Our field-robotics test group trials how an astronaut and a robot share work on rough, dry ground. We need a planetary rover prototype: a four-wheeled carrier with two seven-axis arms, two camera heads and a standing place for one rider.

1. Two vehicles a year, built by a small machine workshop. There will be no moulds or dies for that number, and two fitters do the assembly.
2. The rider stands at the rear, with controls within reach. The standing place carries 1,500 N.
3. Each arm handles 10 kg at any reach. Its tool face lies at least 1.0 m from its mounting face, and it can pick samples off level ground in front of the vehicle.
4. Our tools fit ISO 9409-1-50-4-M6: four M6 on a 50 mm circle, with a 31.5 mm centring.
5. One camera head looks out from at least 1.6 m at every tilt. The other watches the arms' work.
6. It drives at 0.8 m/s or more on the level, climbs 10° on loose soil with rider and both loads, clears 180 mm and turns within a 7.5 m circle.
7. It runs on 48 V for 4 hours at an average of 1,100 W.
8. Its mass is at most 800 kg without the rider.
9. With the arms left out, it stays within 2.7 m long, 2.1 m wide and 2.4 m high, wheels at full lock included, to fit our covered trailer.
10. We load it by crane. A spreader frame with four plumb slings is available.
11. One action by the rider, by a person behind the vehicle or by radio takes power from everything that moves, and nothing may then drop or roll. A trapped person can be freed afterwards.
12. It works outdoors in dust and showers.
13. The energy store and the electronics come out on site with hand tools, while everything above them stays in place.

## Design

## Loads that size the vehicle

I don't expect to reach 800 kg easily, so I size for 905 kg: the finished vehicle's 816 kg by estimate, and the 89 kg that lead batteries would add. Rider and two 10 kg loads bring that to about 1,080 kg, or 10.6 kN.

- **Climbing 10°:** 1.84 kN for the slope and 1.04 kN for rolling in loose soil (0.1 of the weight) make 2.88 kN. On tyres of 310 mm radius that is 223 N m a wheel.
- **Locked rear wheel:** an equal share of the weight, 2.65 kN, × 0.73 friction × 0.75 m up to the steering bearing gives 1,450 N m of tilt. The rider stands over the rear axle, which brings it to about 3.0 kN and 1,650 N m.
- **Arm stretched level:** the middle of the fingers lies 1.115 m from the shoulder's pitch axis, so 10 kg there asks 109 N m. The arm's own weight adds about 145 N m by estimate.

## Steering, arm joints and battery access

| Choice | Option | Result |
|---|---|---|
| Steering | Skid | Scrubbing on the spot asks 10.6 kN × 0.73 × 0.76 m = 5.9 kN m. The wheels give 2.1 rated and 4.3 at peak. Lost |
| | Steered front wheels | The steering housings reach 968 mm, beside shoulders at 816 mm, and would stand in the arms' sweep. Lost |
| | Steered rear wheels | Chosen |
| Arm pitch joints | Yoke on both sides | Needs a second bearing at each joint, and the link folds only until it meets the yoke. Lost |
| | Rigid arm on one side | Chosen: the elbow turns ±130° |
| Battery access | Lifted out upward | The mast stands on the case lid and would have to come off. Lost |
| | Drawer to the right | Chosen |

The front axle is a plain 180 mm box beam with a fixed wheel at each end. It leaves the nose free for a tool rack and obstacle sensors. There are no springs. That keeps the arms' base steady, but on rough ground one wheel can lift.

## A steered fork that spares its reducer

Each rear wheel hangs in a one-sided fork, directly under its steering axis. A separate crossed roller bearing, 80 × 165 × 22 mm and good for 3,150 N m of tilt, carries the fork. At 1,650 N m its ten inner M5 screws, on a 97 mm circle, see up to 6.8 kN each; their preload must still be worked out. The reducer above gives torque only, through a 48 mm square that floats in a 48.4 mm socket, so small errors of alignment don't load it. The price is about ±0.6° of play at the wheel (0.2 mm on an 18 mm arm).

Both wheels turn ±45°. Pins on the hub meet a block 3° later.

## One joint cartridge in four sizes

Fourteen arm joints and two steering joints share one construction: hollow strain wave reducer, frameless motor, spring-applied brake and dual encoder. Two vehicles a year then mean 32 similar units instead of many special ones. Rated torque is about motor × ratio × 0.69.

| Axis | Needs, N m | Rated / peak, N m | Output screws hold by friction, N m |
|---|---|---|---|
| Shoulder roll and pitch | about 255 | 265 / 484 | 616 |
| Upper arm roll, elbow | about 105 | 135 / 229 | 303 |
| Forearm roll, wrist pitch | about 51 | 55 / 120 | 163 |
| Tool roll | 16, load 160 mm off axis | 17 / 50 | 59 |
| Steering on the spot | about 200 (3.0 kN × 0.73 × 0.09 m) | 265 / 484 | 616 |
| Wheels | 223 | 260 / 520 | – |

The reducers' own crossed roller bearings take the arm's tilt. Their allowed moments still have to be checked in the catalogue. The welded branches are lightly loaded: 484 N m on the upper arm's 134/117 mm branch gives 5 MPa in its full ring. The saddle weld and the opened tube still need a fatigue sum.

## Pieces and how they are made

| Family | Material | Process and what it asks |
|---|---|---|
| Rails, cross members, posts | steel S235 | Sawn box section, welded; closed hollows get vent holes |
| Steering plates, forks | steel S355 | Laser; the steering plates' seats are milled after welding |
| Arm tubes and branches | aluminium 6061-T6 | Turned and welded; branch seats are finished afterwards |
| Oval arm cases | aluminium 6061-T6 | Milled from a block in two set-ups |
| Steering hubs, gripper fingers | aluminium 7075-T6 | Hubs turned, fingers milled |
| Torso, panels, covers | aluminium 5052-H32 | Flat laser blanks: 8 mm welded torso, 2 mm screwed panels |
| Rotor shafts, spindles, steering dogs | steel 42CrMo4 | Turned |
| Rack, mast | aluminium 6063-T6 | Sawn slotted profile |
| Shoulder pods | PA12 | Printed; steel sleeves take the screw force |

Wheels, gearmotors, reducers, motors, brakes, cameras and converters are bought.

The rider's plate is 6 mm aluminium, 560 mm wide, on bearers 490 mm apart. With 1,500 N in the middle it sees 184 N m / 3,360 mm³ = 55 MPa and sags about 5 mm.

## Power, cables and stopping

Four 12 V, 120 Ah lithium iron phosphate batteries in series hold 5.76 kWh, and the duty takes 4.4 kWh. They lie low between the axles.

Motor leads and feeds run through the hollow joints. The tool's 18 mm harness can't, because the sleeves have bores of 17 and 12 mm. It runs outside through guide rings, and a retractor in the torso takes up its slack.

Stop buttons at the console, on both sides of the rear door and at the platform's rear edge, and a radio stop, open two contactors in series. All 26 drives lose their supply and the brakes fall in. A release unit with its own battery is then to lift the brake of one chosen joint while its button is held; its lines to the brakes aren't in the model yet. At the shoulder that lets about 255 N m of weight sink onto the trapped person: helpers must hold the arm up before the button is pressed, and the servo boards slow it by shorting the motor's windings, a setting that has to be tested.

## Build and service

1. Weld the steering brackets and machine their seats. Weld frame, torso and arm links.
2. Build hubs and cartridges on the bench.
3. Fit steering and wheels, then case lid, mast, battery drawer and trays.
4. Add panels, rack, torso and front head. Build each arm from the shoulder outward, then fit deck and mast head.

To reach the batteries, the right side's panels and lower rail are unscrewed and one plug is pulled. The 71 kg drawer then runs out on slides rated 225 kg a pair. The electronics trays leave through the rear door.

## Check against the brief

| Need | Verdict |
|---|---|
| 1 Workshop, two a year | Met: no piece needs a mould or die. The lifts for two fitters still have to be weighed |
| 2 Rider, 1,500 N | Met: 55 MPa in the plate (even annealed 5052 yields at 65), and 37 of 235 MPa in one rail with the rider over it at the rear edge. The controls are in reach, about 1.0 m above the plate and 0.28 m ahead of the toe hoop |
| 3 10 kg at any reach | To be tested: 4% margin at the shoulder, 7% at the wrist, 6% at the tool roll; the arms must be weighed first |
| 3 Tool face at 1.0 m | Met: 1,190 mm |
| 3 Samples off the ground | To be tested: fingertips reach 1,150 mm from a pitch axis at most 985 mm high; the postures need trying |
| 4 Tool face | Met on the bare flange: four M6 on 50 mm, 31.5 mm centring. With the force sensor on it, a tool needs an adapter that the model lacks |
| 5 Camera heads | Met: 2,020 mm level, 1,820 mm at full downward tilt; the front head watches the arms |
| 6 Speed | Met: 0.97 m/s at 30 rpm |
| 6 10° climb | Torque suffices; grip and stability to be tested |
| 6 Clearance | Met: 205 mm, under the rack's lower bar |
| 6 Turning circle | Met: about 6.8 m, measured over the steering hoses |
| 7 4 hours | To be tested: it takes 76% of the nominal capacity, but batteries give less in the cold and with age |
| 8 800 kg | **Missed:** about 816 kg by estimate, with lithium iron phosphate batteries of about 55 kg; lead ones of 144 kg would make it 905 kg. Thinner rails and axle beam give little more than the 16 kg that remain, so cross members and platform bearers must be thinned too. What walls bear the frame's twist with one wheel lifted is still to be worked out |
| 9 Envelope | Met: about 2.40 × 1.84 × 2.10 m, with lock and camera tilt |
| 10 Crane | Met with the spreader and the arms stretched forward: at most 2.5 kN on M16 eyes rated 700 kg. A single hook would press the slings on torso and case |
| 11 Stop and release | The stop circuit cuts all that moves; to be tested with the wheels raised, and on 10° for the wheel brakes (143 N m each). The release still lacks its lines to the brakes. On the standing 24 V the case's fans would run on, and a wrong unlock command could still drop a tool: fans and changers hang on the switched 24 V, and the case's warmth during a stop has to be tested. The camera heads' brakes have no release, so each actuator has a clutch: it holds the head's 3 N m or so of weight and slips at 6 N m in front and 18 N m on the mast, under 90 N of push. A gripper comes off whole, by a rod at its tool changer, but would stay shut on a caught hand, so a knob on its side uncouples the jaws. The rear door's buttons lie about 0.65 m in from the platform's rear edge, too far to count on, so another stands at that edge, 0.60 m above the ground |
| 12 Dust and showers | To be tested: lip seals, glands, sealant and filters |
| 13 Service | Met: drawer and trays unscrew and slide out with mast and torso in place |

Other weak spots: at some tool-roll angles the parts around the tool limit wrist pitch to about 95°, and the front stereo camera passes only 5 mm over the deck at full pan and tilt. Software limits must bar the first, and the 5 mm must be checked against the deck's welding tolerance.

Open points, not yet in the model that follows:

- Holding up its release: mass (the thinner frame), the release unit's lines, the preload of the steering bearings' screws, and the sinking arm's test.
- Can follow: the adapter for tools on the force sensor.

design.py (build123d, millimetres) builds the pieces and their assembly, and ends with product, the parts list, where each made piece names the folder of its shop programs. Its other words: bodies: what moves as one, the first standing still; joins: how the copies of a body hold; joints: a tree, each at 0 in the pose drawn; couples: gears, screws, belts and cables; rolls: how it runs on the floor; cables: drawn only; order: each copy with the way it comes from, and how far; show: about six seconds of the product at work; along: threaded on before the wire is fixed; carries: the load of its use; yearly: how many are made in a year; spec: the ratings, loads, sizes and flows of such a product; drives: what moves each axis; tools: tool points with their payload; tolerances: datums, sizes and fits that matter, by piece. Part 1 of 7:

FILE: design.py
"""Dual-arm planetary rover prototype: a four-wheeled carrier with two seven-axis arms, two camera heads and a place for one rider.

x points to the vehicle's left, y to its rear, z up; the origin lies on the floor under the middle of the front axle.
"""
import math
from collections import defaultdict
from contextlib import contextmanager, nullcontext
from functools import cache
from types import SimpleNamespace as Sizes

from build123d import *


# ---------------------------------------------------------------- standard sizes
PITCH = {3: 0.5, 4: 0.7, 5: 0.8, 6: 1, 8: 1.25, 10: 1.5, 12: 1.75, 16: 2, 20: 1.5}  # ISO coarse threads; M20 x 1.5 is that of cable glands
CORE = {3: 2.5, 4: 3.3, 5: 4.2, 6: 5, 8: 6.8, 10: 8.5, 12: 10.2, 16: 14, 20: 18.5}  # tap drills
CLEAR = {3: 3.4, 4: 4.5, 5: 5.5, 6: 6.6, 8: 9, 10: 11, 12: 13.5}  # ISO 273 medium
COUNTERBORE = {3: 6.5, 4: 7.8, 5: 9.5, 6: 11, 8: 14.5, 10: 17.5}
CAP_HEAD = {3: (5.5, 2.5), 4: (7, 3), 5: (8.5, 4), 6: (10, 5), 8: (13, 6), 10: (16, 8)}  # ISO 4762: head, key
BUTTON_HEAD = {3: (5.7, 1.65, 2), 4: (7.6, 2.2, 2.5), 5: (9.5, 2.75, 3), 6: (10.5, 3.3, 4), 8: (14, 4.4, 5)}  # ISO 7380: head, height, key
WASHER = {6: (6.4, 18, 1.6), 8: (8.4, 24, 2)}  # ISO 7093: bore, outside, thickness
CLINCH = Sizes(m=4, hole=5.4, shank=0.9, d=7.9, high=2)  # self-clinching nut
LEAD_IN = 0.5  # chamfer on seats, spigots and shaft ends
EDGE_BREAK = 0.3  # on cut edges that a hand meets, if the piece is too large to tumble; most sheets have it in their programs only
SLIP, EASY, BOND = 0.04, 0.2, 0.05  # play on the diameter: a close pilot, an easy one, a bonded seat
PRESS, CUP_PRESS, K6 = 0.05, 0.08, 0.01  # interference: a press fit, a bearing cup in aluminium, a bearing on its shaft
RUN_OUT = 0.03  # the zone in which the seats of one piece lie on their common axis

# ---------------------------------------------------------------- joint cartridges
# A cartridge has its origin on the reducer's seat, its output toward +z and its motor toward -z.
PILOT, SEAL_GAP, CAN_PILOT, CAN_FLOOR, BEARING_W, ENCODER_H, RING_H, SLEEVE_HEAD, SLEEVE_WALL = 2.5, 2, 3, 9, 7, 11.5, 3, 4, 1.5
BEARING_FLOAT, SEAL_SQUEEZE, BRAKE_FLAT, SLEEVE_NECK = 0.4, 0.4, 0.5, 24
TAIL_BEARING_W, ENCODER_SINK, PUSH_FIT = 4, 2.5, 0.02  # the sleeve's bearing; the encoder's counterbores; the grip of its rings, which pull off for service
BRAKE_PILOT = 2  # how deep the brake stands in the can, and the encoder's reader in the brake
PIN_DEPTH, OUTPUT_PIN, PIN_PLAY = 5, 10, 0.1  # how deep a clocking pin stands in a seat or an output; the length of the output's pin; a pin's play in a flange
TEN_SCREWS = (30, 60, 90, 120, 150, 210, 240, 270, 300, 330)  # of the flange's twelve holes, two lie over the thinnest part of a branch's saddle


def cartridge(**given):
    """The catalogue sizes of reducer, motor, bearing and brake, and the heights that follow from them."""
    j = Sizes(**given)
    j.low = j.outz - SLEEVE_HEAD - 0.5 - j.length  # the reducer's input end
    j.mate = j.outz - PILOT  # face of the link that the output carries
    j.skirt = j.mate - SEAL_GAP
    j.coil_top = j.low - 3.5
    j.stack_top = j.coil_top - (j.coil - j.stack) / 2
    j.floor = j.coil_top - j.coil - 1.5
    j.rear = j.floor - CAN_FLOOR
    j.tail = j.rear - j.brake_h - ENCODER_H
    j.can_pcd, j.brake_pcd = (j.body + j.stator) / 2, min(j.brake - 8, math.floor(j.stator - 2 * j.rim - j.lead))
    j.stub_d, j.sleeve, j.passage = j.bearing_d - 1, j.bearing_d - 5, j.shaft + 7.5
    j.can_end, j.reader_pilot = j.rear - BRAKE_PILOT, j.stub_d + 14
    j.tail_bearing, j.tail_od = {20: ("6704", 27), 15: ("6702", 21)}[j.sleeve]
    j.pin, j.pin_l = j.screw + 1, 16 if j.ft > 10 else 12  # clocks the housing
    return j


SIZE32 = cartridge(size=32, ratio=160, od=147, ft=11, pcd=132, screw=5, screw_l=20, angles=TEN_SCREWS, body=115, depth=32.5, outz=25, length=60, bore=36,
                   shaft=44, outd=97, opcd=72, on=12, om=5, clock=0, pin_at=15, ind=54, stator=85, stack=23, coil=34, gap_d=63, rotor_bore=51, rim=2.2, bearing="6805", bearing_d=25, bearing_od=37,
                   brake=86, brake_h=16, can_screw=4, can_screw_l=65, lead=6, seal=(149, 153), grams=(3060, 900, 400, 470, 210, 620), motor_nm=2.4, brake_nm=3, gear_nm=281, rated=265, peak=484, speed=30)
SIZE25 = cartridge(size=25, ratio=160, od=115, ft=9, pcd=102, screw=4, screw_l=16, angles=TEN_SCREWS, body=90, depth=27.5, outz=21, length=50, bore=29,
                   shaft=35, outd=76, opcd=57, on=12, om=4, clock=0, pin_at=15, ind=42, stator=70, stack=18, coil=28, gap_d=51, rotor_bore=40, rim=2, bearing="6805", bearing_d=25, bearing_od=37,
                   brake=72, brake_h=14, can_screw=4, can_screw_l=55, lead=5, seal=(116.5, 120.5), grams=(1428, 420, 200, 265, 129, 350), motor_nm=1.25, brake_nm=1.5, gear_nm=140, rated=135, peak=229, speed=40)
SIZE20 = cartridge(size=20, ratio=160, od=95, ft=8, pcd=84, screw=3, screw_l=14, angles=TEN_SCREWS, body=74, depth=25.5, outz=19, length=46, bore=21,
                   shaft=26, outd=62, opcd=46, on=8, om=4, clock=22.5, pin_at=90, ind=34, stator=60, stack=10, coil=19, gap_d=43, rotor_bore=33, rim=1.8, bearing="6804", bearing_d=20, bearing_od=32,
                   brake=58, brake_h=13, can_screw=3, can_screw_l=45, lead=5, seal=(97, 101), grams=(938, 276, 120, 140, 54, 200), motor_nm=0.5, brake_nm=0.8, gear_nm=64, rated=55, peak=120, speed=60)
SIZE17 = cartridge(size=17, ratio=100, od=84, ft=7, pcd=74, screw=3, screw_l=14, angles=(30, 90, 150, 210, 270, 330), body=64, depth=28.5, outz=20, length=51, bore=19,
                   shaft=24, outd=54, opcd=40, on=6, om=3, clock=0, pin_at=270, ind=32, stator=50, stack=8, coil=16, gap_d=35, rotor_bore=26, rim=1.6, bearing="6804", bearing_d=20, bearing_od=32,
                   brake=50, brake_h=13, can_screw=3, can_screw_l=45, lead=4.5, seal=(97, 101), grams=(680, 200, 120, 85, 33, 140), motor_nm=0.25, brake_nm=0.4, gear_nm=51, rated=17, peak=50, speed=60)
# A joint's rated torque is that of motor x ratio x 0.69. The reducers' inputs have no lip seals, as they lie inside the motor cans, and start at a tenth of their motors' torque or less.
# The reducers' screws are of class 10.9: by friction they hold 616, 303, 163 and 59 N m at the outputs, and a pin clocks each flange.
CARTRIDGES = {j.size: j for j in (SIZE32, SIZE25, SIZE20, SIZE17)}
AIR_GAP = 0.6
BOARD = Sizes(side=84, corner=8, holes=64, hole=3.2, thick=1.6, spacer=15)  # servo board

# ---------------------------------------------------------------- arm
# Every link lies along z from the axis that moves it; the pitch axes lie along x.
SHOULDER = Sizes(x=236, y=-130, z=816, spread=49, rise=14)  # middle of the base's seat; the first axis, off forward and above level
WALL, LINK_FLOOR, COVER, COVER_LIP = 6, 9, 4, 2  # covers, pods, panels and the links' fixed joints are bedded in liquid sealant, which isn't drawn
LINK_PIN = 5  # pins between the fixed parts of a link, reamed through both
BASE = Sizes(d=216, thick=14, pcd=180, screws=8, pin=8, spigot=160, spigot_l=14, collar=154)
BARREL = Sizes(d=126, bore=94, length=170, foot=12, flat=4, screw_y=55, screw_z=(66, 150), pod_z=(82, 128), lead_hole=19)
POD = Sizes(inner=112, outer=214, aside=25, foot=20, wide=140, radius=32, wall=7, z0=18, z1=188, neck=(-45, -10), board=(-12, 164), rib=(18, 8, 14), clock={"right": -82, "left": -128}, foot_at=-22, lead_y=-24, limiter=(9, 11.5, 1.5))
UPPER_OVAL = Sizes(wide=154, near=115, span=193, thick=92, screws=(5, 4))  # screws: in each round end, steps along each side
UPPER_TUBE = Sizes(d=136, back=-82, neck=(76, 100), slim=121, seat=76, branch=134, collar_l=13, block_z=192)
ELBOW_TUBE = Sizes(d=124, z=280, top=-76, face=73, floor=12, seat=67, branch=121, pcd=96, pilot=50, lead_at=44, lead_hole=20)
ELBOW_OVAL = Sizes(wide=124, span=179, thick=80, screws=(4, 4), step=108)
FORE_TUBE = Sizes(d=130, back=-90, neck=(72, 100), slim=104, side_seat=71, branch=121, seat=146)
WRIST_FOOT = Sizes(d=104, thick=20, face=60, screw_y=(-37, -17, 17, 37), pin_y=27, lead_z=12, lead_hole=11)
WRIST_OVAL = Sizes(wide=104, span=90, thick=52, screws=(3, 2))
WRIST_TUBE = Sizes(d=106, back=-53, side_seat=58, branch=101, seat=133)
STOP = Sizes(long=28, wide=12, high=20, upper_arm=-8, finger=(21, -15), gap=1, overrun=2)  # stop blocks and their places round the tubes; finger: its top and tip; overrun: degrees past the range
BRANCH_PILOT = 4.5  # the length that centres the reducer
SADDLE = Sizes(land=1.5, tip=1 / 3, run_out=30, past=4, room=25)  # the lobes of a branch's saddle end in a land, not in a feather edge; the weld fills the groove
FLANGE = Sizes(d=104, thick=11.5, pcd=50, centre=31.5, pin=6, rim_screws=(-22.5, 22.5, 67.5, 112.5, 157.5, 202.5))  # ISO 9409-1-50-4-M6
SENSOR = Sizes(d=90, high=33, pcd=72, pin=4, pin_at=45)
TOOL_PLATE = Sizes(wide=108, above=110, below=74, thick=8, radius=6)
TOOL_BOX = Sizes(long=100, wide=80, high=52, lift=57)
TOOL_LAMP = Sizes(x=-84, size=(52, 44, 45), lens=(24, 8), lens_x=-92, screw_x=-67)
CHANGER = Sizes(d=60, flange=84, master=38, tool=30, pcd=74, contacts=(26, 18), release=(8, 80))  # contacts: width and height of a block; release: the rod that unlocks it by hand
GRIP_PLATE = Sizes(side=96, cut=22, thick=12, lead_hole=12)
GRIPPER = Sizes(long=104, wide=56, high=60, foot=8, jaw=(26, 30, 14), gap=12, stroke=30, ratings=(600, 750, 40))
PAYLOAD = 10
HARNESS = Sizes(d=18, clip_h=18, ring=24, foot=(28, 4), screws=19)  # it slides through its rings, which are screwed to the covers
GUIDES = Sizes(upper=(25, 52, -70), elbow=(100, 40, 10), cap=(14, 38, 170))  # each ring on its cover: x, y, heading
# An arm on the tool flange clamps the harness before the force sensor, which then feels none of its pull. Places are from the tool plate's underside.
ANCHOR = Sizes(flat=52, thick=6, screws=20, foot=(34, 20), knee=95, wide=26, clamp=(165, -95), approach=(150, -34, -185), entry=(-28, -18))
P_CLIP = Sizes(wide=12, band=0.8, liner=1.5, bend=1.5, hole=5.3, screw=17, end=23, arc=290)
PORTS = Sizes(x=42, z=5.5, bus_in=-21, bus_out=-6.5, motor=15)  # the servo board's plugs
FINGER = Sizes(foot=10, long=72, thick=11, wide=30, pad=(30, 12, 1.5), vee=(16, 3.5))  # a rubber pad lies on each side of a vee for round bars
POSE = {"right": (43, -17, 36, -73, -18, -70, -25), "left": (-84, -92, 5, -57, 4, 37, 180)}  # degrees from the stretched arm
ARM_RANGE = ((-170, 170), (-125, 95), (2, 342), (-130, 130), (-170, 170), (-110, 110), (-90, 250))
ARM_AXES = ("shoulder roll", "shoulder pitch", "upper arm roll", "elbow", "forearm roll", "wrist pitch", "tool roll")

# ---------------------------------------------------------------- running gear
TRACK, WHEELBASE, AXLE_Z = 1270, 1520, 310
TYRE = Sizes(d=620, wide=250, bead=305, crown=296, wall=9, rows=22, knob=(40, 46), knob_x=(0, 42, 84))
RIM = Sizes(lip=336, wide=220, well=288, disc=8, face=65, spokes=6, pcd=110, pilot=70, lip_bolts=12)  # 12 inch rim, 4 x M10 on 110; face: from the wheel's middle
HUB_X = 495  # where a hub's flange seats
HUB = Sizes(flange=180, flange_t=12, pcd=160, tube=136, room=124, motor_z=85, wall=12, nose=82, length=185, rib=(130, 150), motor_pcd=100)
TAPER = Sizes(d=40, od=68, t=19, cup=14.5)  # 32008
HUB_SEAL = Sizes(d=50, od=72, t=8, lip=48)
SPINDLE = Sizes(start=98, flange=140, flange_t=15, bore=25, key=8, key_to=15.8, nut=(58, 9))  # DIN 6885 keyway, KM8 nut
GEARMOTOR = Sizes(d=115, spigot=(80, 4), head=120, motor=108, length=290, shaft_l=62, rated=260, peak=520, speed=180)  # a size 120 planetary gearhead; 2.4 N m x 120 x 0.9
STEER = Sizes(seat_z=760, plate=25, plate_d=175, d=165, tongue=(140, 200), floor=17, gland=20, collar=50, collar_grip=14, can_h=129, can_pcd=142, hub_d=160, hub_bore=110, hub_pcd=134, pin=8, hose_z=700, hose=30, lock=45, speed=20)
# The fork hangs in a crossed roller bearing that bears 3150 N m of tilt; a locked wheel asks 1450. The reducer gives torque only, through a square that floats in the hub.
# A lip seal on the hub closes the bearing's underside, and the hub's top slopes away from it.
SLEW = Sizes(d=80, od=165, wide=22, rollers=124, roller=8.8, play=0.25, inner_pcd=97, outer_pcd=148, screws=10, clock=18, sink=5.4, recess=2.5, boss=116, spigot=4, seal=(129, 133), slope=(136, 2))
DOG = Sizes(d=106, thick=10, sink=4.5, stub=60, square=48, play=0.4, place=0.02, corner=6, flats=24)  # it floats 0.16 a side at the least, and the pilots between reducer and bearing stray 0.145 at the most
LOCK = Sizes(pin=(16, 50), hole=15.97, deep=20, drop=14.5, block=(30, 23, 45), inner=92, overrun=3)  # the steering's end stops: two pins, pressed into holes that an undersize reamer leaves in the hub, and a block under the plate
LID_SPIGOT = 8
FORK = Sizes(thick=20, wide=180, top_wide=150, top_z=640)

# ---------------------------------------------------------------- frame: box sections are width, height, wall
# It is lifted by a spreader frame, with the arms stretched forward: four plumb slings, 2.5 kN each at the most, go to the two eyes on the axle and two more at the ends of the platform's front bearer
AXLE = Sizes(box=(180, 180, 6), eye=(420, -50), eye_block=(65, 90), gland_x=22, drain=8, drain_x=440, drip=48)  # drip: how far the motors' cables hang under their glands
RAIL = Sizes(box=(60, 80, 5), x=220, z=306, end=1780)
CROSS = Sizes(box=(80, 80, 5), half=700, y=(650, 1105))
SILL = Sizes(box=(40, 40, 3), step_x=520, step_t=3)
UPRIGHT = Sizes(box=(100, 80, 5), top=800, gusset=((1065, 270), (1145, 270), (1194, 815), (1046, 815)), strut=(40, 40, 3), strut_x=575, strut_top=785, sheet_h=175, gusset_t=6, cap_y=1120)
STEER_ARM = Sizes(box=(100, 80, 5), end=1405)  # its webs stand in line with the upright's walls
BEARER = Sizes(box=(60, 100, 6), y=(1250, 1740), half=290)
PLATFORM = Sizes(wide=560, y=(1165, 1840), thick=6, screw_x=200, hoop=(20, 420, 110, 45), hoop_y=1270, guard=(580, 100, 4), guard_y=1515, guard_x=268)  # hoop: rod, width, height, bend
REAR_STOP = Sizes(plate=(80, 188, 6), y=1760, box=(70, 70, 50), rise=56, screws=44)  # a boxed stop button outside the left foot guard; it stays under the trays' way out
PEDESTAL = Sizes(box=(40, 40, 4), x=305, y=(-60, 235), top=599, plate=10, bolts=(260, 130), bolt_y=125, window=(200, 200))
SHEET, VENT = 2, 5  # panels; the hole that vents and drains a welded hollow
CASE = Sizes(box=(30, 30, 4), x=500, y=(625, 1130), top=1085, low=475, floor=2, side_screw_z=400, ledge=6, trays=((640, 60), (860, 30)), tray=(960, 460, 5), edge=15, skirt=(830, 312))
TRAY_RIB = Sizes(box=(30, 40, 3), long=900, y=150, ledge=(30, 30, 5), lift=40)  # two under the computer tray, which lies on angles: it sags 0.15 mm and rings above 40 Hz
TRAY_HOLE_X = (-402, -170, 115, 402)  # for cables
# The case's rear is a door over a fixed panel, which has the isolator and all cables that leave. The door and the side panels close on sealing tape, which isn't drawn
REAR_SEAM = Sizes(z=620, gap=1, rail=(40, 6), screw=10)
GLAND = Sizes(threads={12: 20, 8: 16, 6: 12}, pitch=1.5, long=10, high=24, nut=5, play=0.3)  # threads: the size for each cable
REAR_GLANDS = Sizes(z=525, traction=415, steering=455, charger=378, stop=276)
LID_GLANDS = Sizes(y=718, mast=-135, console=-105, stop=-77)
ANTENNA = Sizes(x=-430, y=(720, 1050), thread=16, foot=(30, 14), whip=(14, 9, 100))  # on the lid: one for the radio stop, one for the modem
CABLE_HOLE = Sizes(tray=44, tray_y=92, small=10, shelf=40, scanner=14, can_z=62, tilt=16, tilt_z=-53)  # each has a grommet
BATTERY = Sizes(size=(177, 410, 225), y=853, bar=(40, 30, 3), bar_l=920, pillar=25, pillar_x=447, kerb=(20, 10), kerb_l=300, play=4, pad=10, squeeze=3, kerb_pad=3)  # two rows of two
# With all four batteries the drawer weighs 71 kg. Once the right side's panels and door rail are off and its plug is pulled, it runs out to the slides' stops and locks there, with every battery clear of the case.
DRAWER = Sizes(long=952, floor=6, lift=6, wall=(62, 8), end=6, handle=(10, 100, 35, 12), plug=(80, 30, 55), plug_at=(-453, 95), drains=(870, 300))  # handle: rod, width, height, bend
SLIDE = Sizes(size=(1000, 76, 19), web=2.5, runner=48, lip=3, play=0.2, latch=12, screws=(7, 150), slot=10, angle=(30, 60, 5))  # screws: count and pitch; angle: the bearer that carries it
FAN = Sizes(side=120, thick=25, holes=105, x=280, z=868)  # level with the upper tray; they blow filtered air into both decks
HOOD = Sizes(side=150, deep=28, wall=2.5, holes=136, outlet=(130, 715))  # filters over the fans, and over two outlets that also vent the batteries; they unscrew from outside
STOP_BUTTONS = Sizes(x=420, z=1000, release_x=140, selector_x=70, isolator=(-335, 550))
SELECTOR = Sizes(dial=56, ticks=18, knob=(30, 22))  # off, fourteen arm joints, two steering joints, the wheels
LAMP_BOX = Sizes(x=410, z=612, size=(115, 110, 130))
CHARGER = Sizes(x=455, y=1340, size=(130, 260, 90), shelf=((370, 1210), (695, 1210), (695, 1312), (540, 1312), (540, 1420), (370, 1420)), shelf_t=6)  # the rear door comes off in front of it
# Bought electronics: name, catalogue name, length, width, height, grams, finish, tray, places on it.
UNITS = (("Traction controller", "brushless traction controller 48 V 60 A with brake output, CAN", 170, 120, 60, 2200, "black anodised aluminium", 0, ((-300, -150), (-90, -150), (-300, 0), (-90, 0))),
         ("Converter 24 V", "isolated DC-DC converter 48 V to 24 V 25 A", 220, 125, 65, 2400, "aluminium", 0, ((270, -150),)),
         ("Converter 12 V", "isolated DC-DC converter 48 V to 12 V 30 A", 220, 125, 50, 1900, "aluminium", 0, ((270, 0),)),
         ("Drive converter", "isolated DC-DC converter 36 to 75 V in, 24 V 15 A out", 85, 125, 50, 900, "aluminium", 0, ((78, -150),)),
         ("Fuse board", "blade fuse board with three bars, 24 ways, and CAN and Ethernet couplers", 85, 130, 45, 500, "black plastic", 0, ((78, 0),)),
         ("Contactor", "DC contactor 48 V 200 A, coil 24 V, with precharge resistor", 70, 65, 85, 650, "black plastic", 0, ((-90, 150), (30, 150))),
         ("Main fuse", "fuse holder with ANL fuse 150 A and battery monitor shunt", 110, 45, 45, 350, "clear", 0, ((-300, 150),)),
         ("Power distributor", "distributor 48 V with a switched and a standing bus bar, 18 fuses, CAN hub and brake chopper", 220, 90, 55, 1500, "grey plastic", 0, ((270, 150),)),
         ("Computer", "fanless industrial computer 12 V 60 W with CAN and Ethernet", 250, 220, 110, 6500, "black anodised aluminium", 1, ((-300, -100), (0, -100), (300, -100))),
         ("Safety relay", "two-channel safety relay 24 V with radio stop receiver and antenna socket", 120, 90, 100, 700, "yellow plastic", 1, ((300, 130),)),
         ("Brake release unit", "brake release unit 24 V 4 A, fused, with its own battery and inputs for a key button and a joint selector", 100, 90, 95, 1800, "yellow plastic", 1, ((143, 175),)),
         ("Network switch", "Ethernet switch 12 V, 8 ports, with radio modem and antenna socket", 160, 120, 45, 1300, "blue paint", 1, ((-285, 130),)),
         ("Inertial unit", "inertial measuring unit 12 V", 90, 90, 75, 900, "orange paint", 1, ((0, 130),)),
         ("Door connector", "keyed connector 24 poles, 24 V 10 A, with a latch, in a surface housing", 80, 40, 35, 150, "grey plastic", 1, ((-118, 200),)))
UNIT_EAR, UNIT_FOOT = 18, 3

# ---------------------------------------------------------------- torso, deck and rack
TORSO = Sizes(skin=8, half=333, rear=258, floor=607, top=1143, nose=(-262, 735), brow=(-85, 1060), chin=(-112, 607), hatch=(320, 190), hatch_y=125, backing=12, lead_hole=(80, 765), harness=(30, -150, 26))  # outer faces
HATCH = Sizes(size=(352, 222), screws=(336, 206), scanner=(-50, 60), head=(50, -60), hole=14)  # its cover, with holes for two cables
SERVICE = Sizes(at=(63, 228), flange=(44, 3), screws=34, hole=26, barrel=(28, 12), plug=(32, 35), boot=(22, 80))  # a socket over each shoulder; its plug lies low, under the pod's sweep
ARM_PLUG, RETRACTOR = Sizes(size=(70, 90, 45), x=62), Sizes(size=(50, 80, 70), x=105, saddle_z=1030)  # on the torso's floor and under its hatch cover
# Where each cable passes the sealed entries of the case's front panel and the torso's back: x, z, diameter. The wheels' cables pass the first only.
ENTRY = {"scanner": (0, 24, 10), "head": (0, 9, 8)} | {f"{cable} {s}": (s * x, z, d) for s in (1, -1) for cable, x, z, d in (
    ("tool", 20, 17, 10), ("feed 1", 28, 2, 6), ("feed 2", 19, 2, 6), ("feed 3", 10, -2, 6), ("wheel", 17, -17, 10))} | {"sonar": (0, -24, 8)}
DECK = Sizes(top=1272, thick=4, rim=30, front=-15, rear=265, half=620, drum=283, drum_at=(500, 100), drum_z=1094, drum_t=2, posts=(390, 170), post_y=120, post_d=30)
HANGER = Sizes(x=612, wide=64, z=(1160, 1325), slots=5, arm=(300, 40, 12), arm_z=1210, hook=(130, 45, 14), hook_z=1262)
SLOT45, SLOT30 = Sizes(side=45, mouth=8, lip=4, room=16, deep=11), Sizes(side=30, mouth=6, lip=2, room=12, deep=7)  # slotted profiles with an M8 core
RACK = Sizes(edge=(-194, 518), lean=38, plate=(500, 106, 12), leg_x=163, leg=(-300, 100), rungs=(-55, -210), eye_y=54, cheek=8, side=6, bar=(-440, 228), frame=(225, 185, 34), frame_x=-58, frame_wall=7)
# The nest takes the gripper plate on two pins, under two spring balls
NEST = Sizes(x=39, room=(97, 106), corner=8.5, wall=(12, 5), window=((62, 106), (90, 48)), floor=5, lead_in=3, pins=(6, 4), pin_at=(37, 29), pin_l=20, pin_fit=0.025, plunger=(12, 22, 8, 2.5), set_back=0.6)
BLOCK = Sizes(size=(198, 115, 50), disc=42, disc_h=12, disc_pitch=124, back=-440, z=332, middle_z=272, packer=20,  # the housings of the obstacle sensors
              cover=3, wall=4, room=(162, 88), room_y=9, screws=(180, 98), lead_y=25, lead_x=105)
APRON = Sizes(x=(142, 238), z=(250, 500))

# ---------------------------------------------------------------- heads, mast and rider's place
HEAD = Sizes(y=-150, cheek_x=33, plate=4, floor=(1060, 8), front=(-212, 1200), cheek=((-212, 1125), (-95, 1125), (-55, 1190)), pan=(60, 135), disc=(50, 6), disc_pcd=32, adapter=(120, 80, 8),
             tilt=(130, 76, 72), yoke_top=1361, arm=5, arm_wide=56, top=(110, 6), gusset=(110, 64), stereo=(210, 150, 72), stereo_y=-155, zoom=(-18, 74), post=(52, -195, 36, 122), marker=42, lid=14, ratings=(4, 6, 50))  # at full tilt the stereo camera pans 5 mm over the deck
HEAD_LOOP = Sizes(d=12, x=-18, ends=(1150, 1226), centre=(-304, 1162), radius=55)  # the lead from pan servo to tilt servo; ends: its heights on their fronts
SCANNER = Sizes(x=-80, y=140, side=90, high=166)  # it stands clear of the head's sweep
MAST = Sizes(x=228, foot=(600, 45, 10), foot_screw_x=280, top=1612, bar=580, plate=(290, 140, 10), plate_y=612, rear_top=1500, rail_z=1425, shelf=(486, 420, 4), shelf_y=860, grab=25, placard=(286, 195, 3))
PTU = Sizes(y=602, pan=(96, 64), disc=(70, 10), disc_pcd=50, base=116, box=(130, 130, 8), floor=8, high=186, lid=6, tilt_z=1868, tilt=(76, 104), tilt_pcd=62, hub=(46, 14), hub_pcd=30,
            arm=(60, 12), top_z=1961, top=(140, 125, 10), bar=624, bar_y=550, camera_x=247, beacon_y=612, torque=(15, 18), speeds=(35, 12))
PTU_TRIM = Sizes(panel=(70, 80, 1.5), panel_z=1838, seam=(3, 0.8), seam_z=1790, cover=(110, 80, 23), cover_z=1849, room=(76, 66), screws=(94, 60), sink=9, corner=8)  # the cover closes the way to the tilt actuator's plug
CONSOLE = Sizes(size=(330, 190, 125), y=765, stick=(120, 990), button=(-120, 990))
MIRROR = Sizes(y=880, z=1461, x=555, rod=14, rise=75, bend=30, brace=(1320, 444), foot=(60, 180, 6), size=(200, 240, 14), centre_z=1528, toe=20, stand_off=48)
ROLL = Sizes(y=790, z=1288, d=110, wall=3, length=680, bracket=4)


# ================================================================ modelling helpers
UP, DOWN = (Align.CENTER, Align.CENTER, Align.MIN), (Align.CENTER, Align.CENTER, Align.MAX)
FLIP, HALF_TURN = Rot(180, 0, 0), Rot(0, 0, 180)


def frame(origin=(0, 0, 0), z=(0, 0, 1), x=None):
    return Plane(origin=origin, x_dir=x, z_dir=z).location


def polar(pcd, angles, z=0.0):
    return [Pos(pcd / 2 * math.cos(math.radians(a)), pcd / 2 * math.sin(math.radians(a)), z) for a in angles]


def ring(pcd, count, z=0.0, start=0.0):
    return polar(pcd, [start + 360 * k / count for k in range(count)], z)


def grid(dx, dy, z=0.0):
    return [Pos(a * dx / 2, b * dy / 2, z) for a in (-1, 1) for b in (-1, 1)]


def on(place, spots):
    return [place * spot for spot in spots]


def under(spots):
    return [spot * FLIP for spot in spots]


def radial(radius, angle, z):
    """On the skin of a tube about z, looking outward, with x along the tube."""
    return Rot(0, 0, angle) * frame((radius, 0, z), (1, 0, 0), (0, 0, 1))


def outline(points, plane=Plane.XY):
    with BuildSketch(plane) as sketch:
        with BuildLine():
            Polyline(*points, close=True)
        make_face()
    return sketch.sketch


def turned(*corners):
    """Half the section of a round piece, from its corners (diameter, z) or (diameter, z, chamfer)."""
    flat, points = [Vector(c[0] / 2, c[1]) for c in corners], []
    for k, (corner, here) in enumerate(zip(corners, flat)):
        sides = (flat[k - 1], flat[(k + 1) % len(flat)])
        points += [here + (side - here).normalized() * corner[2] for side in sides] if len(corner) > 2 else [here]
    return outline([(p.X, p.Y) for p in points], Plane.XZ)


def holes(spots, d, depth):
    """Holes that go down from each spot."""
    with Locations(*spots):
        Cylinder(d / 2, depth, align=DOWN, mode=Mode.SUBTRACT)


def tapped(spots, m, depth):
    """Blind threads, with the tap drill's run-out under them."""
    holes(spots, m, depth)
    holes(spots, CORE[m], depth + 2 * PITCH[m])


def counterbored(spots, m, depth, sink):
    holes(spots, CLEAR[m], depth)
    holes(spots, COUNTERBORE[m], sink)


def lead_in(place, d, wide):
    """Chamfers the mouth of a bore that goes down from the place."""
    if wide:
        with Locations(place):
            Cone(d / 2, d / 2 + wide, wide, align=DOWN, mode=Mode.SUBTRACT)


def break_rims(faces):
    """Chamfers the outline of each face."""
    chamfer([edge for face in faces for edge in face.outer_wire().edges()], EDGE_BREAK)


def open_ended(length):
    """A sawn length along z whose ends lie open to the hand: their edges are broken, those in bores and slots with a deburring blade."""
    with BuildPart() as broken:
        add(length)
        levels = broken.faces().filter_by(Plane.XY).group_by(Axis.Z)
        chamfer((levels[0] + levels[-1]).edges().filter_by(GeomType.LINE), EDGE_BREAK)
    return broken.part


def seams(places, size, corner=0.0, wide=1.0, deep=0.8):
    """Grooves round a case of that section, whose corners may be chamfered."""
    (a, b), faces = size, []
    for inset in (0, deep):
        x, y, cut = a / 2 - inset, b / 2 - inset, max(0, corner - 0.6 * inset)
        half = ((x, cut - y), (x, y - cut), (x - cut, y), (cut - x, y)) if cut else ((x, -y), (x, y))
        faces.append(outline(half + tuple((-u, -v) for u, v in half)))
    with BuildSketch(*[Plane(place) for place in places]) as groove:
        add(faces[0])
        add(faces[1], mode=Mode.SUBTRACT)
    extrude(groove.sketch, wide / 2, both=True, mode=Mode.SUBTRACT)


def threads(spots, m, depth, male=False, pitch=None):
    """The threads of a bought piece, for its entry in the list of pieces."""
    ends = [[[round(v, 3) for v in (spot * Pos(0, 0, -z)).position] for z in (0, depth)] for spot in spots]
    return [{"male": male, "d": m, "pitch": pitch or PITCH[m], "from": a, "to": b} for a, b in ends]


# ================================================================ standard parts
def hex_socket(key, top, depth):
    with BuildSketch(Plane.XY.offset(top)) as socket:
        RegularPolygon(key / 2, 6, major_radius=False)
    extrude(socket.sketch, -depth, mode=Mode.SUBTRACT)


def make_cap_screw(m, length):
    head, key = CAP_HEAD[m]
    with BuildPart() as screw:
        revolve(turned((0, -length), (m, -length, 0.12 * m), (m, 0), (head, 0), (head, m, 0.1 * m), (0, m)), Axis.Z)
        hex_socket(key, m, 0.55 * m)
    return screw.part


def make_button_screw(m, length):
    head, high, key = BUTTON_HEAD[m]
    with BuildPart() as screw:
        revolve(turned((0, -length), (m, -length, 0.12 * m), (m, 0), (head, 0), (head, 0.3 * high), (1.4 * key, high), (0, high)), Axis.Z)
        hex_socket(key, high, 0.6 * high)
    return screw.part


def make_tapping_screw(d, length):
    with BuildPart() as screw:
        revolve(turned((0, -length), (d, -length, 0.3 * d), (d, 0), (1.93 * d, 0), (1.93 * d, 0.8 * d, 0.35 * d), (0, 0.8 * d)), Axis.Z)
        with Locations((0, 0, 0.8 * d)):
            Box(d, 0.25 * d, 0.4 * d, align=DOWN, mode=Mode.SUBTRACT)
            Box(0.25 * d, d, 0.4 * d, align=DOWN, mode=Mode.SUBTRACT)
    return screw.part


def make_lock_nut_m8():
    """ISO 7040."""
    with BuildPart() as nut:
        with BuildSketch():
            RegularPolygon(13 / 2, 6, major_radius=False)
        extrude(amount=6.8)
        revolve(turned((0, 0), (12.2, 0), (12.2, 9.2, 0.9), (0, 9.2)), Axis.Z)
        Hole(4)
    return nut.part


def make_spacer():
    with BuildPart() as spacer:
        with BuildSketch():
            RegularPolygon(5.5 / 2, 6, major_radius=False)
        extrude(amount=BOARD.spacer)
        Cylinder(1.5, 6, align=DOWN)
        holes([Pos(0, 0, BOARD.spacer)], 3, 8)
    return spacer.part


def make_ring(inner, outer, high):
    with BuildPart() as piece:
        Cylinder(outer / 2, high, align=UP)
        Hole(inner / 2)
    return piece.part


def make_grommet(hole, wall):
    with BuildPart() as grommet:
        revolve(turned((hole - 4, -wall - 1, 0.5), (hole + EASY, -wall - 1, 0.7), (hole + EASY, 0), (hole + 6, 0), (hole + 6, 2, 0.7), (hole - 4, 2, 1)), Axis.Z)
    return grommet.part


def make_limiter():
    """Takes a screw's force through the nylon pod."""
    d, flange, thick = POD.limiter
    with BuildPart() as sleeve:
        revolve(turned((CLEAR[6], 0), (d, 0), (d, POD.foot), (flange, POD.foot), (flange, POD.foot + thick), (CLEAR[6], POD.foot + thick)), Axis.Z)
    return sleeve.part


def make_gland(cable, socket=0, thread=STEER.gland):
    """Drawn closed on its cable; with a socket it takes a hose."""
    mouth = [(socket + 6, 3), (socket + 6, GLAND.high, 1), (socket, GLAND.high), (socket, 5), (cable, 5)] if socket else [(thread + 4, 3), (thread + 4, GLAND.high, 3), (cable, GLAND.high)]
    with BuildPart() as gland:
        revolve(turned((cable, -GLAND.long), (thread, -GLAND.long, 1), (thread, 0), (thread + 6, 0), (thread + 6, 3), *mouth), Axis.Z)
    return gland.part


def make_gland_nut(thread):
    with BuildPart() as nut:
        with BuildSketch():
            RegularPolygon(thread / 2 + 3, 6, major_radius=False)
        extrude(amount=GLAND.nut)
        Hole(thread / 2)
    return nut.part


def make_clinch_nut():
    with BuildPart() as nut:
        revolve(turned((CLINCH.m, -CLINCH.shank), (CLINCH.hole, -CLINCH.shank), (CLINCH.hole, 0), (CLINCH.d, 0), (CLINCH.d, CLINCH.high), (CLINCH.m, CLINCH.high)), Axis.Z)
    return nut.part


def make_dowel(d, length):
    with BuildPart() as pin:
        revolve(turned((0, 0), (d, 0, 0.1 * d), (d, length, 0.1 * d), (0, length)), Axis.Z)
    return pin.part


# ================================================================ joint cartridge
def flange_spots(j, z):
    return polar(j.pcd, j.angles, z)


def output_spots(j, z):
    return ring(j.opcd, j.on, z, j.clock)


def flange_pin(j, z):
    return polar(j.pcd, [75], z)


def output_pin(j, z):
    return polar(j.opcd, [j.pin_at], z)


def can_spots(j, z):
    return under(ring(j.can_pcd, 3, z, 30))


def brake_spots(j, z):
    return under(ring(j.brake_pcd, 3, z, 60))


def lead_spot(j, z):
    return Pos(j.brake_pcd / 2 - 1, 0, z) * FLIP


def make_reducer_housing(j):
    with BuildPart() as case:
        revolve(turned((j.shaft + 0.9, 2), (j.shaft + 0.9, -j.depth), (j.ind + 8, -j.depth), (j.ind + 8, -j.depth - CAN_PILOT), (j.stator, -j.depth - CAN_PILOT, LEAD_IN), (j.stator, -j.depth),
                       (j.body, -j.depth, LEAD_IN), (j.body, 0), (j.od, 0), (j.od, j.ft), (j.body, j.ft), (j.body, j.skirt), (j.outd + 0.9, j.skirt), (j.outd + 0.9, 2)), Axis.Z)
        holes(ring(j.pcd, 12, j.ft), CLEAR[j.screw], j.ft)
        holes(flange_pin(j, j.ft), j.pin + PIN_PLAY, j.ft)
        holes(can_spots(j, -j.depth), j.can_screw, 12)
    return case.part


def make_reducer_output(j):
    with BuildPart() as disc:
        revolve(turned((j.shaft + 0.9, 2.3), (j.outd, 2.3), (j.outd, j.outz, LEAD_IN), (j.shaft + 6, j.outz), (j.shaft + 6, j.outz - SLEEVE_HEAD), (j.shaft + 0.9, j.outz - SLEEVE_HEAD)), Axis.Z)
        holes(output_spots(j, j.outz), j.om, 2.2 * j.om)
        holes(output_pin(j, j.outz), j.om + SLIP, PIN_DEPTH + 1)
    return disc.part


def make_reducer_input(j):
    with BuildPart() as shaft:
        revolve(turned((j.bore, j.low), (j.ind, j.low, LEAD_IN), (j.ind, -j.depth - 0.4), (j.shaft, -j.depth - 0.4), (j.shaft, j.low + j.length), (j.bore, j.low + j.length)), Axis.Z)
    return shaft.part


def make_stator(j):
    coil, top, bottom = j.stator - 2 * j.rim - 2, j.stack_top, j.stack_top - j.stack
    with BuildPart() as stator:
        revolve(turned((j.gap_d, bottom), (j.gap_d + 2, bottom), (j.gap_d + 2, j.coil_top - j.coil, 1), (coil, j.coil_top - j.coil, 1), (coil, bottom), (j.stator, bottom), (j.stator, top), (coil, top),
                       (coil, j.coil_top, 1), (j.gap_d + 2, j.coil_top, 1), (j.gap_d + 2, top), (j.gap_d, top)), Axis.Z)
    return stator.part


def make_rotor(j):
    with BuildPart() as rotor:
        with Locations((0, 0, j.stack_top)):
            Cylinder(j.gap_d / 2 - AIR_GAP, j.stack, align=DOWN)
        holes([Pos(0, 0, j.stack_top)], j.rotor_bore, j.stack)
    return rotor.part


def make_rotor_shaft(j):
    """Pressed on the reducer's input; carries the bonded rotor and the rear bearing. The brake hub floats on a flat, in front of the encoder's ring."""
    cup, seat, shoulder, end, bore = j.low + 4.5, j.rotor_bore - BOND, j.bearing_d + 3, j.rear - j.brake_h - RING_H, j.sleeve + 1
    abutment = j.rear + BEARING_FLOAT + BEARING_W
    with BuildPart() as shaft:
        revolve(turned((bore, end), (j.stub_d - BOND, end, LEAD_IN), (j.stub_d - BOND, j.rear - 0.5), (j.bearing_d + K6, j.rear - 0.5, 0.2), (j.bearing_d + K6, abutment),
                       (shoulder, abutment), (shoulder, j.stack_top - j.stack), (seat, j.stack_top - j.stack, LEAD_IN), (seat, j.stack_top), (j.rotor_bore + 4, j.stack_top), (j.rotor_bore + 4, j.low - 2.5),
                       (j.ind + 5, j.low - 2.5), (j.ind + 5, cup), (j.ind - PRESS, cup, LEAD_IN), (j.ind - PRESS, j.low), (bore, j.low)), Axis.Z)
        with Locations((j.stub_d / 2 - BRAKE_FLAT - BOND, 0, j.rear - 2)):
            Box(2, j.stub_d, j.brake_h + RING_H, align=(Align.MIN, Align.CENTER, Align.MAX), mode=Mode.SUBTRACT)
    return shaft.part


def make_motor_can(j):
    """The rear bearing floats in it: the reducer sets the shaft's place along the axis. A recess, bored with the bearing's seat, centres the brake."""
    rim, ledge, lip, room = j.stator - 2 * j.rim, j.stack_top - j.stack, j.bearing_od - 3, j.rear + BEARING_W + 2 * BEARING_FLOAT
    with BuildPart() as can:
        revolve(turned((j.bearing_od, j.rear, LEAD_IN), (j.brake + SLIP, j.rear), (j.brake + SLIP, j.can_end, 0.3), (j.body - 1, j.can_end, LEAD_IN), (j.body - 1, -j.depth), (j.stator + BOND, -j.depth, LEAD_IN),
                       (j.stator + BOND, ledge), (rim, ledge), (rim, j.floor), (lip, j.floor), (lip, room), (j.bearing_od, room)), Axis.Z)
        holes(can_spots(j, j.can_end), CLEAR[j.can_screw], -j.depth - j.can_end)
        holes(brake_spots(j, j.rear), 3, CAN_FLOOR)
        holes([lead_spot(j, j.rear)], j.lead + 1.2, CAN_FLOOR)
    return can.part


def make_brake_body(j):
    end, disc, hub = j.rear - j.brake_h, j.brake_pcd - j.lead - 5, j.stub_d + 6
    with BuildPart() as brake:
        revolve(turned((hub, end), (j.brake, end), (j.brake, j.rear, 0.3), (hub, j.rear), (hub, j.rear - 2.5), (disc, j.rear - 2.5), (disc, j.rear - 5.5), (hub, j.rear - 5.5)), Axis.Z)
        holes([Pos(0, 0, end) * FLIP], j.reader_pilot, BRAKE_PILOT + 0.5)
        holes(brake_spots(j, end), CLEAR[3], j.brake_h)
        holes([lead_spot(j, end)], j.lead + 1.2, j.brake_h)
    return brake.part


def make_brake_hub(j):
    end, disc, hub = j.rear - j.brake_h, j.brake_pcd - j.lead - 6, j.stub_d + 5
    with BuildPart() as rotor:
        revolve(turned((j.stub_d, end), (hub, end), (hub, j.rear - 5.3), (disc, j.rear - 5.3), (disc, j.rear - 2.7), (hub, j.rear - 2.7), (hub, j.rear - 0.5), (j.stub_d, j.rear - 0.5)), Axis.Z)
        with Locations((j.stub_d / 2 - BRAKE_FLAT, 0, end)):  # the flat in its bore
            Box(1.5, 8, j.brake_h - 3, align=(Align.MIN, Align.CENTER, Align.MIN))
    return rotor.part


def make_encoder_reader(j):
    """Its spigot stands in the brake's back. Between its two rings it seats the bearing that centres the sleeve's tail."""
    top, room, seat = j.rear - j.brake_h, j.stub_d + 10, j.tail + RING_H + 0.5
    with BuildPart() as reader:
        revolve(turned((room, j.tail), (j.brake, j.tail), (j.brake, top), (j.reader_pilot - SLIP, top), (j.reader_pilot - SLIP, top + BRAKE_PILOT, 0.3), (room, top + BRAKE_PILOT),
                       (room, top - RING_H - 0.5), (j.tail_od - 2, top - RING_H - 0.5), (j.tail_od - 2, seat + TAIL_BEARING_W), (j.tail_od - K6, seat + TAIL_BEARING_W), (j.tail_od - K6, seat, 0.3), (room, seat)), Axis.Z)
        counterbored(brake_spots(j, j.tail), 3, ENCODER_H, ENCODER_SINK)
        holes([lead_spot(j, j.tail)], j.lead + 1.2, ENCODER_H)
    return reader.part


def make_encoder_ring(j, shaft):
    return make_ring(shaft - PUSH_FIT, j.stub_d + 9, RING_H - 0.5)


def make_tail_ring(j, outer):
    """One ring of the sleeve's bearing."""
    rollers = (j.sleeve + j.tail_od) / 2
    return make_ring(rollers + 0.1, j.tail_od, TAIL_BEARING_W) if outer else make_ring(j.sleeve, rollers, TAIL_BEARING_W)


def make_cable_sleeve(j):
    """Turns with the output: guards the cables from the spinning shafts and takes the output's angle back to the encoder. Its skin is ground."""
    with BuildPart() as sleeve:
        with BuildSketch(Plane.XY.offset(j.tail)):
            Circle(j.sleeve / 2)
            Circle(j.sleeve / 2 - SLEEVE_WALL, mode=Mode.SUBTRACT)
        extrude(amount=j.outz + SLEEVE_HEAD - 2 - j.tail)
    return sleeve.part


def make_sleeve_head(j):
    """It slides into the reducer's output up to its shoulder, and is bonded with retaining compound: no force goes through the reducer's bearing.
    Its lip covers the sleeve's sawn end, and its neck keeps the sleeve in line."""
    d, socket, mouth, low, top = j.shaft + 6 - BOND, j.sleeve + 2 * BOND, j.sleeve - 2 * SLEEVE_WALL, j.outz - SLEEVE_HEAD, j.outz + SLEEVE_HEAD
    with BuildPart() as head:
        revolve(turned((socket, low - SLEEVE_NECK, 0.3), (j.sleeve + 3, low - SLEEVE_NECK), (j.sleeve + 3, low), (d, low, LEAD_IN), (d, top, LEAD_IN), (mouth, top, 1), (mouth, top - 2), (socket, top - 2)), Axis.Z)
    return head.part


def make_face_seal(j):
    """Bonded to one link; its lip is bent down by the next."""
    inner, outer, free = *j.seal, SEAL_GAP + SEAL_SQUEEZE
    with BuildPart() as seal:
        revolve(turned((inner, 0), (outer, 0), (outer, 0.8), (inner + 1.4, 0.8), (outer, free - 0.4), (outer - 0.6, free), (inner, 1.1)), Axis.Z)
    return seal.part


def make_servo_board():
    with BuildPart() as board:
        with BuildSketch():
            Rectangle(BOARD.side, BOARD.side)
            chamfer(vertices(), BOARD.corner)
        extrude(amount=BOARD.thick)
        holes(grid(BOARD.holes, BOARD.holes, BOARD.thick), BOARD.hole, BOARD.thick)
        holes([Pos(PORTS.x - 4.6, y, BOARD.thick) for y in (PORTS.bus_in, PORTS.bus_out, PORTS.motor - 6.85, PORTS.motor + 6.85)], 3, BOARD.thick)  # the pegs of the Micro-Fit 3.0 sockets
    return board.part


# ================================================================ arm links
UPPER_FACE = UPPER_TUBE.seat + SIZE32.mate  # from the upper arm's axis to the oval that carries it
UPPER_END = ELBOW_TUBE.z - ELBOW_TUBE.seat - SIZE25.mate  # the upper arm's end wall
WRIST_Z = FORE_TUBE.seat + SIZE20.mate + WRIST_FOOT.thick / 2 + WRIST_OVAL.span


def side_seat(x):
    """The seat of a cartridge that lies across a tube."""
    return frame((x, 0, 0), (1, 0, 0), (0, 0, 1))


def cap_spots(d, z):
    return ring(d - WALL, 6, z, 30)


def oval_spots(oval, z):
    radius, (round_end, steps) = (oval.wide - WALL) / 2, oval.screws
    angles = [180 * k / (round_end + 1) - 90 for k in range(1, round_end + 1)]
    sides = [Pos(oval.span * k / steps, y, z) for k in range(steps + 1) for y in (-radius, radius)]
    return sides + on(Pos(oval.span, 0), polar(2 * radius, angles, z)) + on(Rot(0, 0, 180), polar(2 * radius, angles, z))


def oval_outline(oval, grow, z=0.0):
    with BuildSketch(Plane.XY.offset(z)) as sketch:
        with Locations((oval.span / 2, 0)):
            SlotCenterToCenter(oval.span, oval.wide + 2 * grow)
    return sketch.sketch


def output_face(j, place, floor, chamfer):
    """Pilot, cable passage, screw holes and pin hole for a reducer's output, which comes up to the place from below."""
    holes([place * FLIP], j.outd + SLIP, PILOT)
    lead_in(place * FLIP, j.outd + SLIP, chamfer)
    holes([place * FLIP], j.passage, floor)
    holes(on(place, output_spots(j, floor)), CLEAR[j.om], floor)
    holes(on(place, output_pin(j, floor)), j.om, floor)


def base_pin(z):
    return polar(BASE.pcd, [0], z)


def make_arm_base():
    j = SIZE32
    with BuildPart() as base:
        revolve(turned((j.body + SLIP, -BASE.spigot_l), (BASE.spigot - 0.4, -BASE.spigot_l, 1), (BASE.spigot - 0.4, 0), (BASE.d, 0), (BASE.d, BASE.thick, 1), (BASE.collar, BASE.thick), (BASE.collar, j.skirt),
                       (j.od + 1, j.skirt), (j.od + 1, 0), (j.body + SLIP, 0, LEAD_IN)), Axis.Z)
        holes(flange_spots(j, 0), j.screw, BASE.spigot_l)
        holes(flange_pin(j, 0), j.pin, BASE.spigot_l)
        holes(base_pin(BASE.thick), BASE.pin, BASE.thick)
        counterbored(ring(BASE.pcd, BASE.screws, BASE.thick, 22.5), 8, BASE.thick, 6)
    return base.part


def barrel_spots():
    return [frame((BARREL.flat, y, z), (1, 0, 0)) for y in (-BARREL.screw_y, BARREL.screw_y) for z in BARREL.screw_z]


def barrel_pins():
    return [frame((BARREL.flat, y, middle(*BARREL.screw_z)), (1, 0, 0)) for y in (-BARREL.screw_y, BARREL.screw_y)]


def barrel_cap_spots(z):
    return polar((BARREL.d + BARREL.bore) / 2, (105, 155, 205, 255), z)

def make_shoulder_barrel(side):
    j, top, pod = SIZE32, BARREL.length, POD.clock[side] + POD.foot_at
    with BuildPart() as barrel:
        revolve(turned((j.outd + SLIP, 0, LEAD_IN), (BASE.collar, 0), (BASE.collar, BARREL.foot, 1), (BARREL.d, BARREL.foot), (BARREL.d, top), (BARREL.bore, top), (BARREL.bore, LINK_FLOOR), (j.passage, LINK_FLOOR),
                       (j.passage, PILOT), (j.outd + SLIP, PILOT)), Axis.Z)
        with BuildSketch(Plane((BARREL.flat, 0, UPPER_OVAL.near - j.mate), (0, 0, 1), (1, 0, 0))):  # the bed of the oval case
            with Locations((UPPER_OVAL.span / 2, 0)):
                SlotCenterToCenter(UPPER_OVAL.span, UPPER_OVAL.wide + 1)
        extrude(amount=BARREL.d, mode=Mode.SUBTRACT)
        holes(output_spots(j, LINK_FLOOR), CLEAR[j.om], LINK_FLOOR)
        holes(output_pin(j, LINK_FLOOR), j.om, LINK_FLOOR)
        tapped(barrel_spots(), 8, 13)
        holes(barrel_pins(), LINK_PIN, 10)
        tapped(barrel_cap_spots(top), 3, 7)
        holes([radial(BARREL.d / 2, pod, z) for z in BARREL.pod_z], 6, BARREL.d / 4)
        holes([radial(BARREL.d / 2, pod, sum(BARREL.pod_z) / 2)], BARREL.lead_hole, BARREL.d / 4)
    return barrel.part


def make_barrel_cap():
    with BuildPart() as cap:
        with BuildSketch():
            Circle(BARREL.d / 2)
            with Locations((BARREL.flat - 0.5, 0)):
                Rectangle(BARREL.d, BARREL.d, align=(Align.MIN, Align.CENTER), mode=Mode.SUBTRACT)
        extrude(amount=COVER)
        holes(barrel_cap_spots(COVER), CLEAR[3], COVER)
    return cap.part


POD_MIDDLE = Pos((POD.inner + POD.outer) / 2, POD.aside)
POD_BOARD = POD_MIDDLE * Pos(0, *POD.board)  # close under the cover, and to one side, which leaves 33 mm before its sockets


def pod_spots(z):
    dx, dy, inset = (POD.outer - POD.inner) / 2 - POD.wall / 2, POD.wide / 2 - POD.wall / 2, POD.radius - POD.wall / 2
    return [POD_MIDDLE * Pos(a * x, b * y, z) for a in (-1, 1) for b in (-1, 1) for x, y in ((dx, dy - inset), (dx - inset, dy))]


def pod_foot_spots(out):
    return [radial(BARREL.d / 2 + out, POD.foot_at, z) for z in BARREL.pod_z]


def make_pod():
    """The shoulder's electronics pod; it stands on the barrel with a saddle."""
    middle = sum(BARREL.pod_z) / 2
    with BuildPart() as pod:
        with BuildSketch(Plane.XY.offset(POD.z0)):
            with Locations(POD_MIDDLE):
                RectangleRounded(POD.outer - POD.inner, POD.wide, POD.radius)
        extrude(amount=POD.z1 - POD.z0)
        with BuildSketch(Plane.XY.offset(POD.z0)):
            with Locations((POD.inner + POD.radius, sum(POD.neck) / 2)):
                Rectangle(POD.inner, POD.neck[1] - POD.neck[0], align=(Align.MAX, Align.CENTER))
            Circle(BARREL.d / 2, mode=Mode.SUBTRACT)
        extrude(amount=BARREL.length - POD.z0)
        with BuildSketch(Plane.XY.offset(POD.z0 + POD.wall)):
            with Locations(POD_MIDDLE):
                RectangleRounded(POD.outer - POD.inner - 2 * POD.wall, POD.wide - 2 * POD.wall, POD.radius - POD.wall)
        extrude(amount=POD.z1, mode=Mode.SUBTRACT)
        with Locations(*on(POD_BOARD, grid(BOARD.holes + POD.rib[0] - POD.rib[1], BOARD.holes))):
            Box(*POD.rib, align=DOWN)
        holes(on(POD_BOARD, grid(BOARD.holes, BOARD.holes)), 2.3, 10)
        holes(pod_spots(POD.z1), 2.3, 11)
        holes(pod_foot_spots(POD.foot), POD.limiter[0] + 2 * EASY, POD.foot + 2)
        holes(under(pod_foot_spots(POD.foot)), POD.limiter[1] + 1, POD.inner)
        holes([Pos(0, POD.lead_y) * radial(POD.inner + POD.radius, 0, middle)], BARREL.lead_hole, POD.inner)
    return pod.part


def make_pod_cover():
    with BuildPart() as cover:
        with BuildSketch():
            with Locations(POD_MIDDLE):
                RectangleRounded(POD.outer - POD.inner + 2 * COVER_LIP, POD.wide + 2 * COVER_LIP, POD.radius + COVER_LIP)
        extrude(amount=COVER)
        holes(pod_spots(COVER), CLEAR[3], COVER)
    return cover.part


def guide_place(guide):
    x, y, heading = guide
    return Pos(x, y, COVER) * Rot(0, 0, heading)


def guide_spots(z):
    return [Pos(k * HARNESS.screws / 2, 0, z) for k in (-1, 1)]


def make_oval_cover(oval, guide=None):
    with BuildPart() as cover:
        extrude(oval_outline(oval, COVER_LIP), COVER)
        holes(oval_spots(oval, COVER), CLEAR[3], COVER)
        if guide:
            holes(on(guide_place(guide), guide_spots(0)), 4, COVER)
    return cover.part


def make_tube_cap(d, guide=None):
    with BuildPart() as cap:
        Cylinder(d / 2 + COVER_LIP, COVER, align=UP)
        holes(cap_spots(d, COVER), CLEAR[3], COVER)
        if guide:
            holes(on(guide_place(guide), guide_spots(0)), 4, COVER)
    return cap.part


def make_upper_oval(chamfer=LEAD_IN):
    oval = UPPER_OVAL
    with BuildPart() as case:
        extrude(oval_outline(oval, 0), oval.thick)
        if chamfer:
            break_rims(case.faces().sort_by(Axis.Z)[:1])
        extrude(oval_outline(oval, -WALL, LINK_FLOOR), oval.thick, mode=Mode.SUBTRACT)
        output_face(SIZE32, Pos(oval.span, 0), LINK_FLOOR, chamfer)
        holes([Pos(z + SIZE32.mate - oval.near, y, LINK_FLOOR) for y in (-BARREL.screw_y, BARREL.screw_y) for z in BARREL.screw_z], CLEAR[8], LINK_FLOOR)
        holes([Pos(middle(*BARREL.screw_z) + SIZE32.mate - oval.near, y, LINK_FLOOR) for y in (-BARREL.screw_y, BARREL.screw_y)], LINK_PIN, LINK_FLOOR)
        holes([Pos(0, 0, LINK_FLOOR)], SIZE32.passage, LINK_FLOOR)
        holes(on(Pos(oval.span / 2, 0), grid(BOARD.holes, BOARD.holes, LINK_FLOOR)), 3, LINK_FLOOR)
        tapped(oval_spots(oval, oval.thick), 3, 7)
    return case.part


def elbow_pin(z):
    return polar(ELBOW_TUBE.pcd, [180], z)


def make_elbow_oval(chamfer=LEAD_IN):
    oval, j = ELBOW_OVAL, SIZE25
    with BuildPart() as case:
        extrude(oval_outline(oval, 0), oval.thick)
        if chamfer:
            break_rims(case.faces().sort_by(Axis.Z)[:1])
        extrude(oval_outline(oval, -WALL, j.skirt + LINK_FLOOR), oval.thick, mode=Mode.SUBTRACT)
        with BuildSketch(Plane.XY.offset(LINK_FLOOR)):  # the deeper room over the elbow tube
            SlotCenterToCenter(2 * (oval.step - oval.wide / 2), oval.wide - 2 * WALL)
            Rectangle(oval.wide, oval.wide, align=(Align.MAX, Align.CENTER), mode=Mode.SUBTRACT)
            Circle(oval.wide / 2 - WALL)
        extrude(amount=j.skirt, mode=Mode.SUBTRACT)
        holes([Pos(oval.span, 0) * FLIP], j.od + 1, j.skirt)
        output_face(j, Pos(oval.span, 0, j.skirt), LINK_FLOOR, chamfer)
        holes([FLIP], ELBOW_TUBE.pilot, 3)
        holes(ring(ELBOW_TUBE.pcd, 6, LINK_FLOOR, 30), CLEAR[6], LINK_FLOOR)
        holes(elbow_pin(LINK_FLOOR), LINK_PIN, LINK_FLOOR)
        holes([Pos(ELBOW_TUBE.lead_at, 0, LINK_FLOOR)], ELBOW_TUBE.lead_hole + 1, LINK_FLOOR)
        holes(grid(BOARD.holes, BOARD.holes, LINK_FLOOR) + on(Pos(oval.span, 0), grid(BOARD.holes, BOARD.holes, j.skirt + LINK_FLOOR)), 3, LINK_FLOOR)
        tapped(oval_spots(oval, oval.thick), 3, 7)
    return case.part


def make_wrist_oval(chamfer=LEAD_IN):
    oval, j = WRIST_OVAL, SIZE20
    floor = j.skirt + LINK_FLOOR
    with BuildPart() as case:
        extrude(oval_outline(oval, 0), oval.thick)
        extrude(oval_outline(oval, -WALL, floor), oval.thick, mode=Mode.SUBTRACT)
        holes([Pos(oval.span, 0) * FLIP], j.od + 1, j.skirt)
        output_face(j, Pos(oval.span, 0, j.skirt), LINK_FLOOR, chamfer)
        holes([Pos(0, y, floor) for y in WRIST_FOOT.screw_y], CLEAR[6], floor)
        holes([Pos(0, k * WRIST_FOOT.pin_y, floor) for k in (-1, 1)], LINK_PIN, floor)
        holes([Pos(WRIST_FOOT.lead_z - WRIST_FOOT.thick / 2, 0, floor)], WRIST_FOOT.lead_hole, floor)
        tapped(oval_spots(oval, oval.thick), 3, 7)
    return case.part
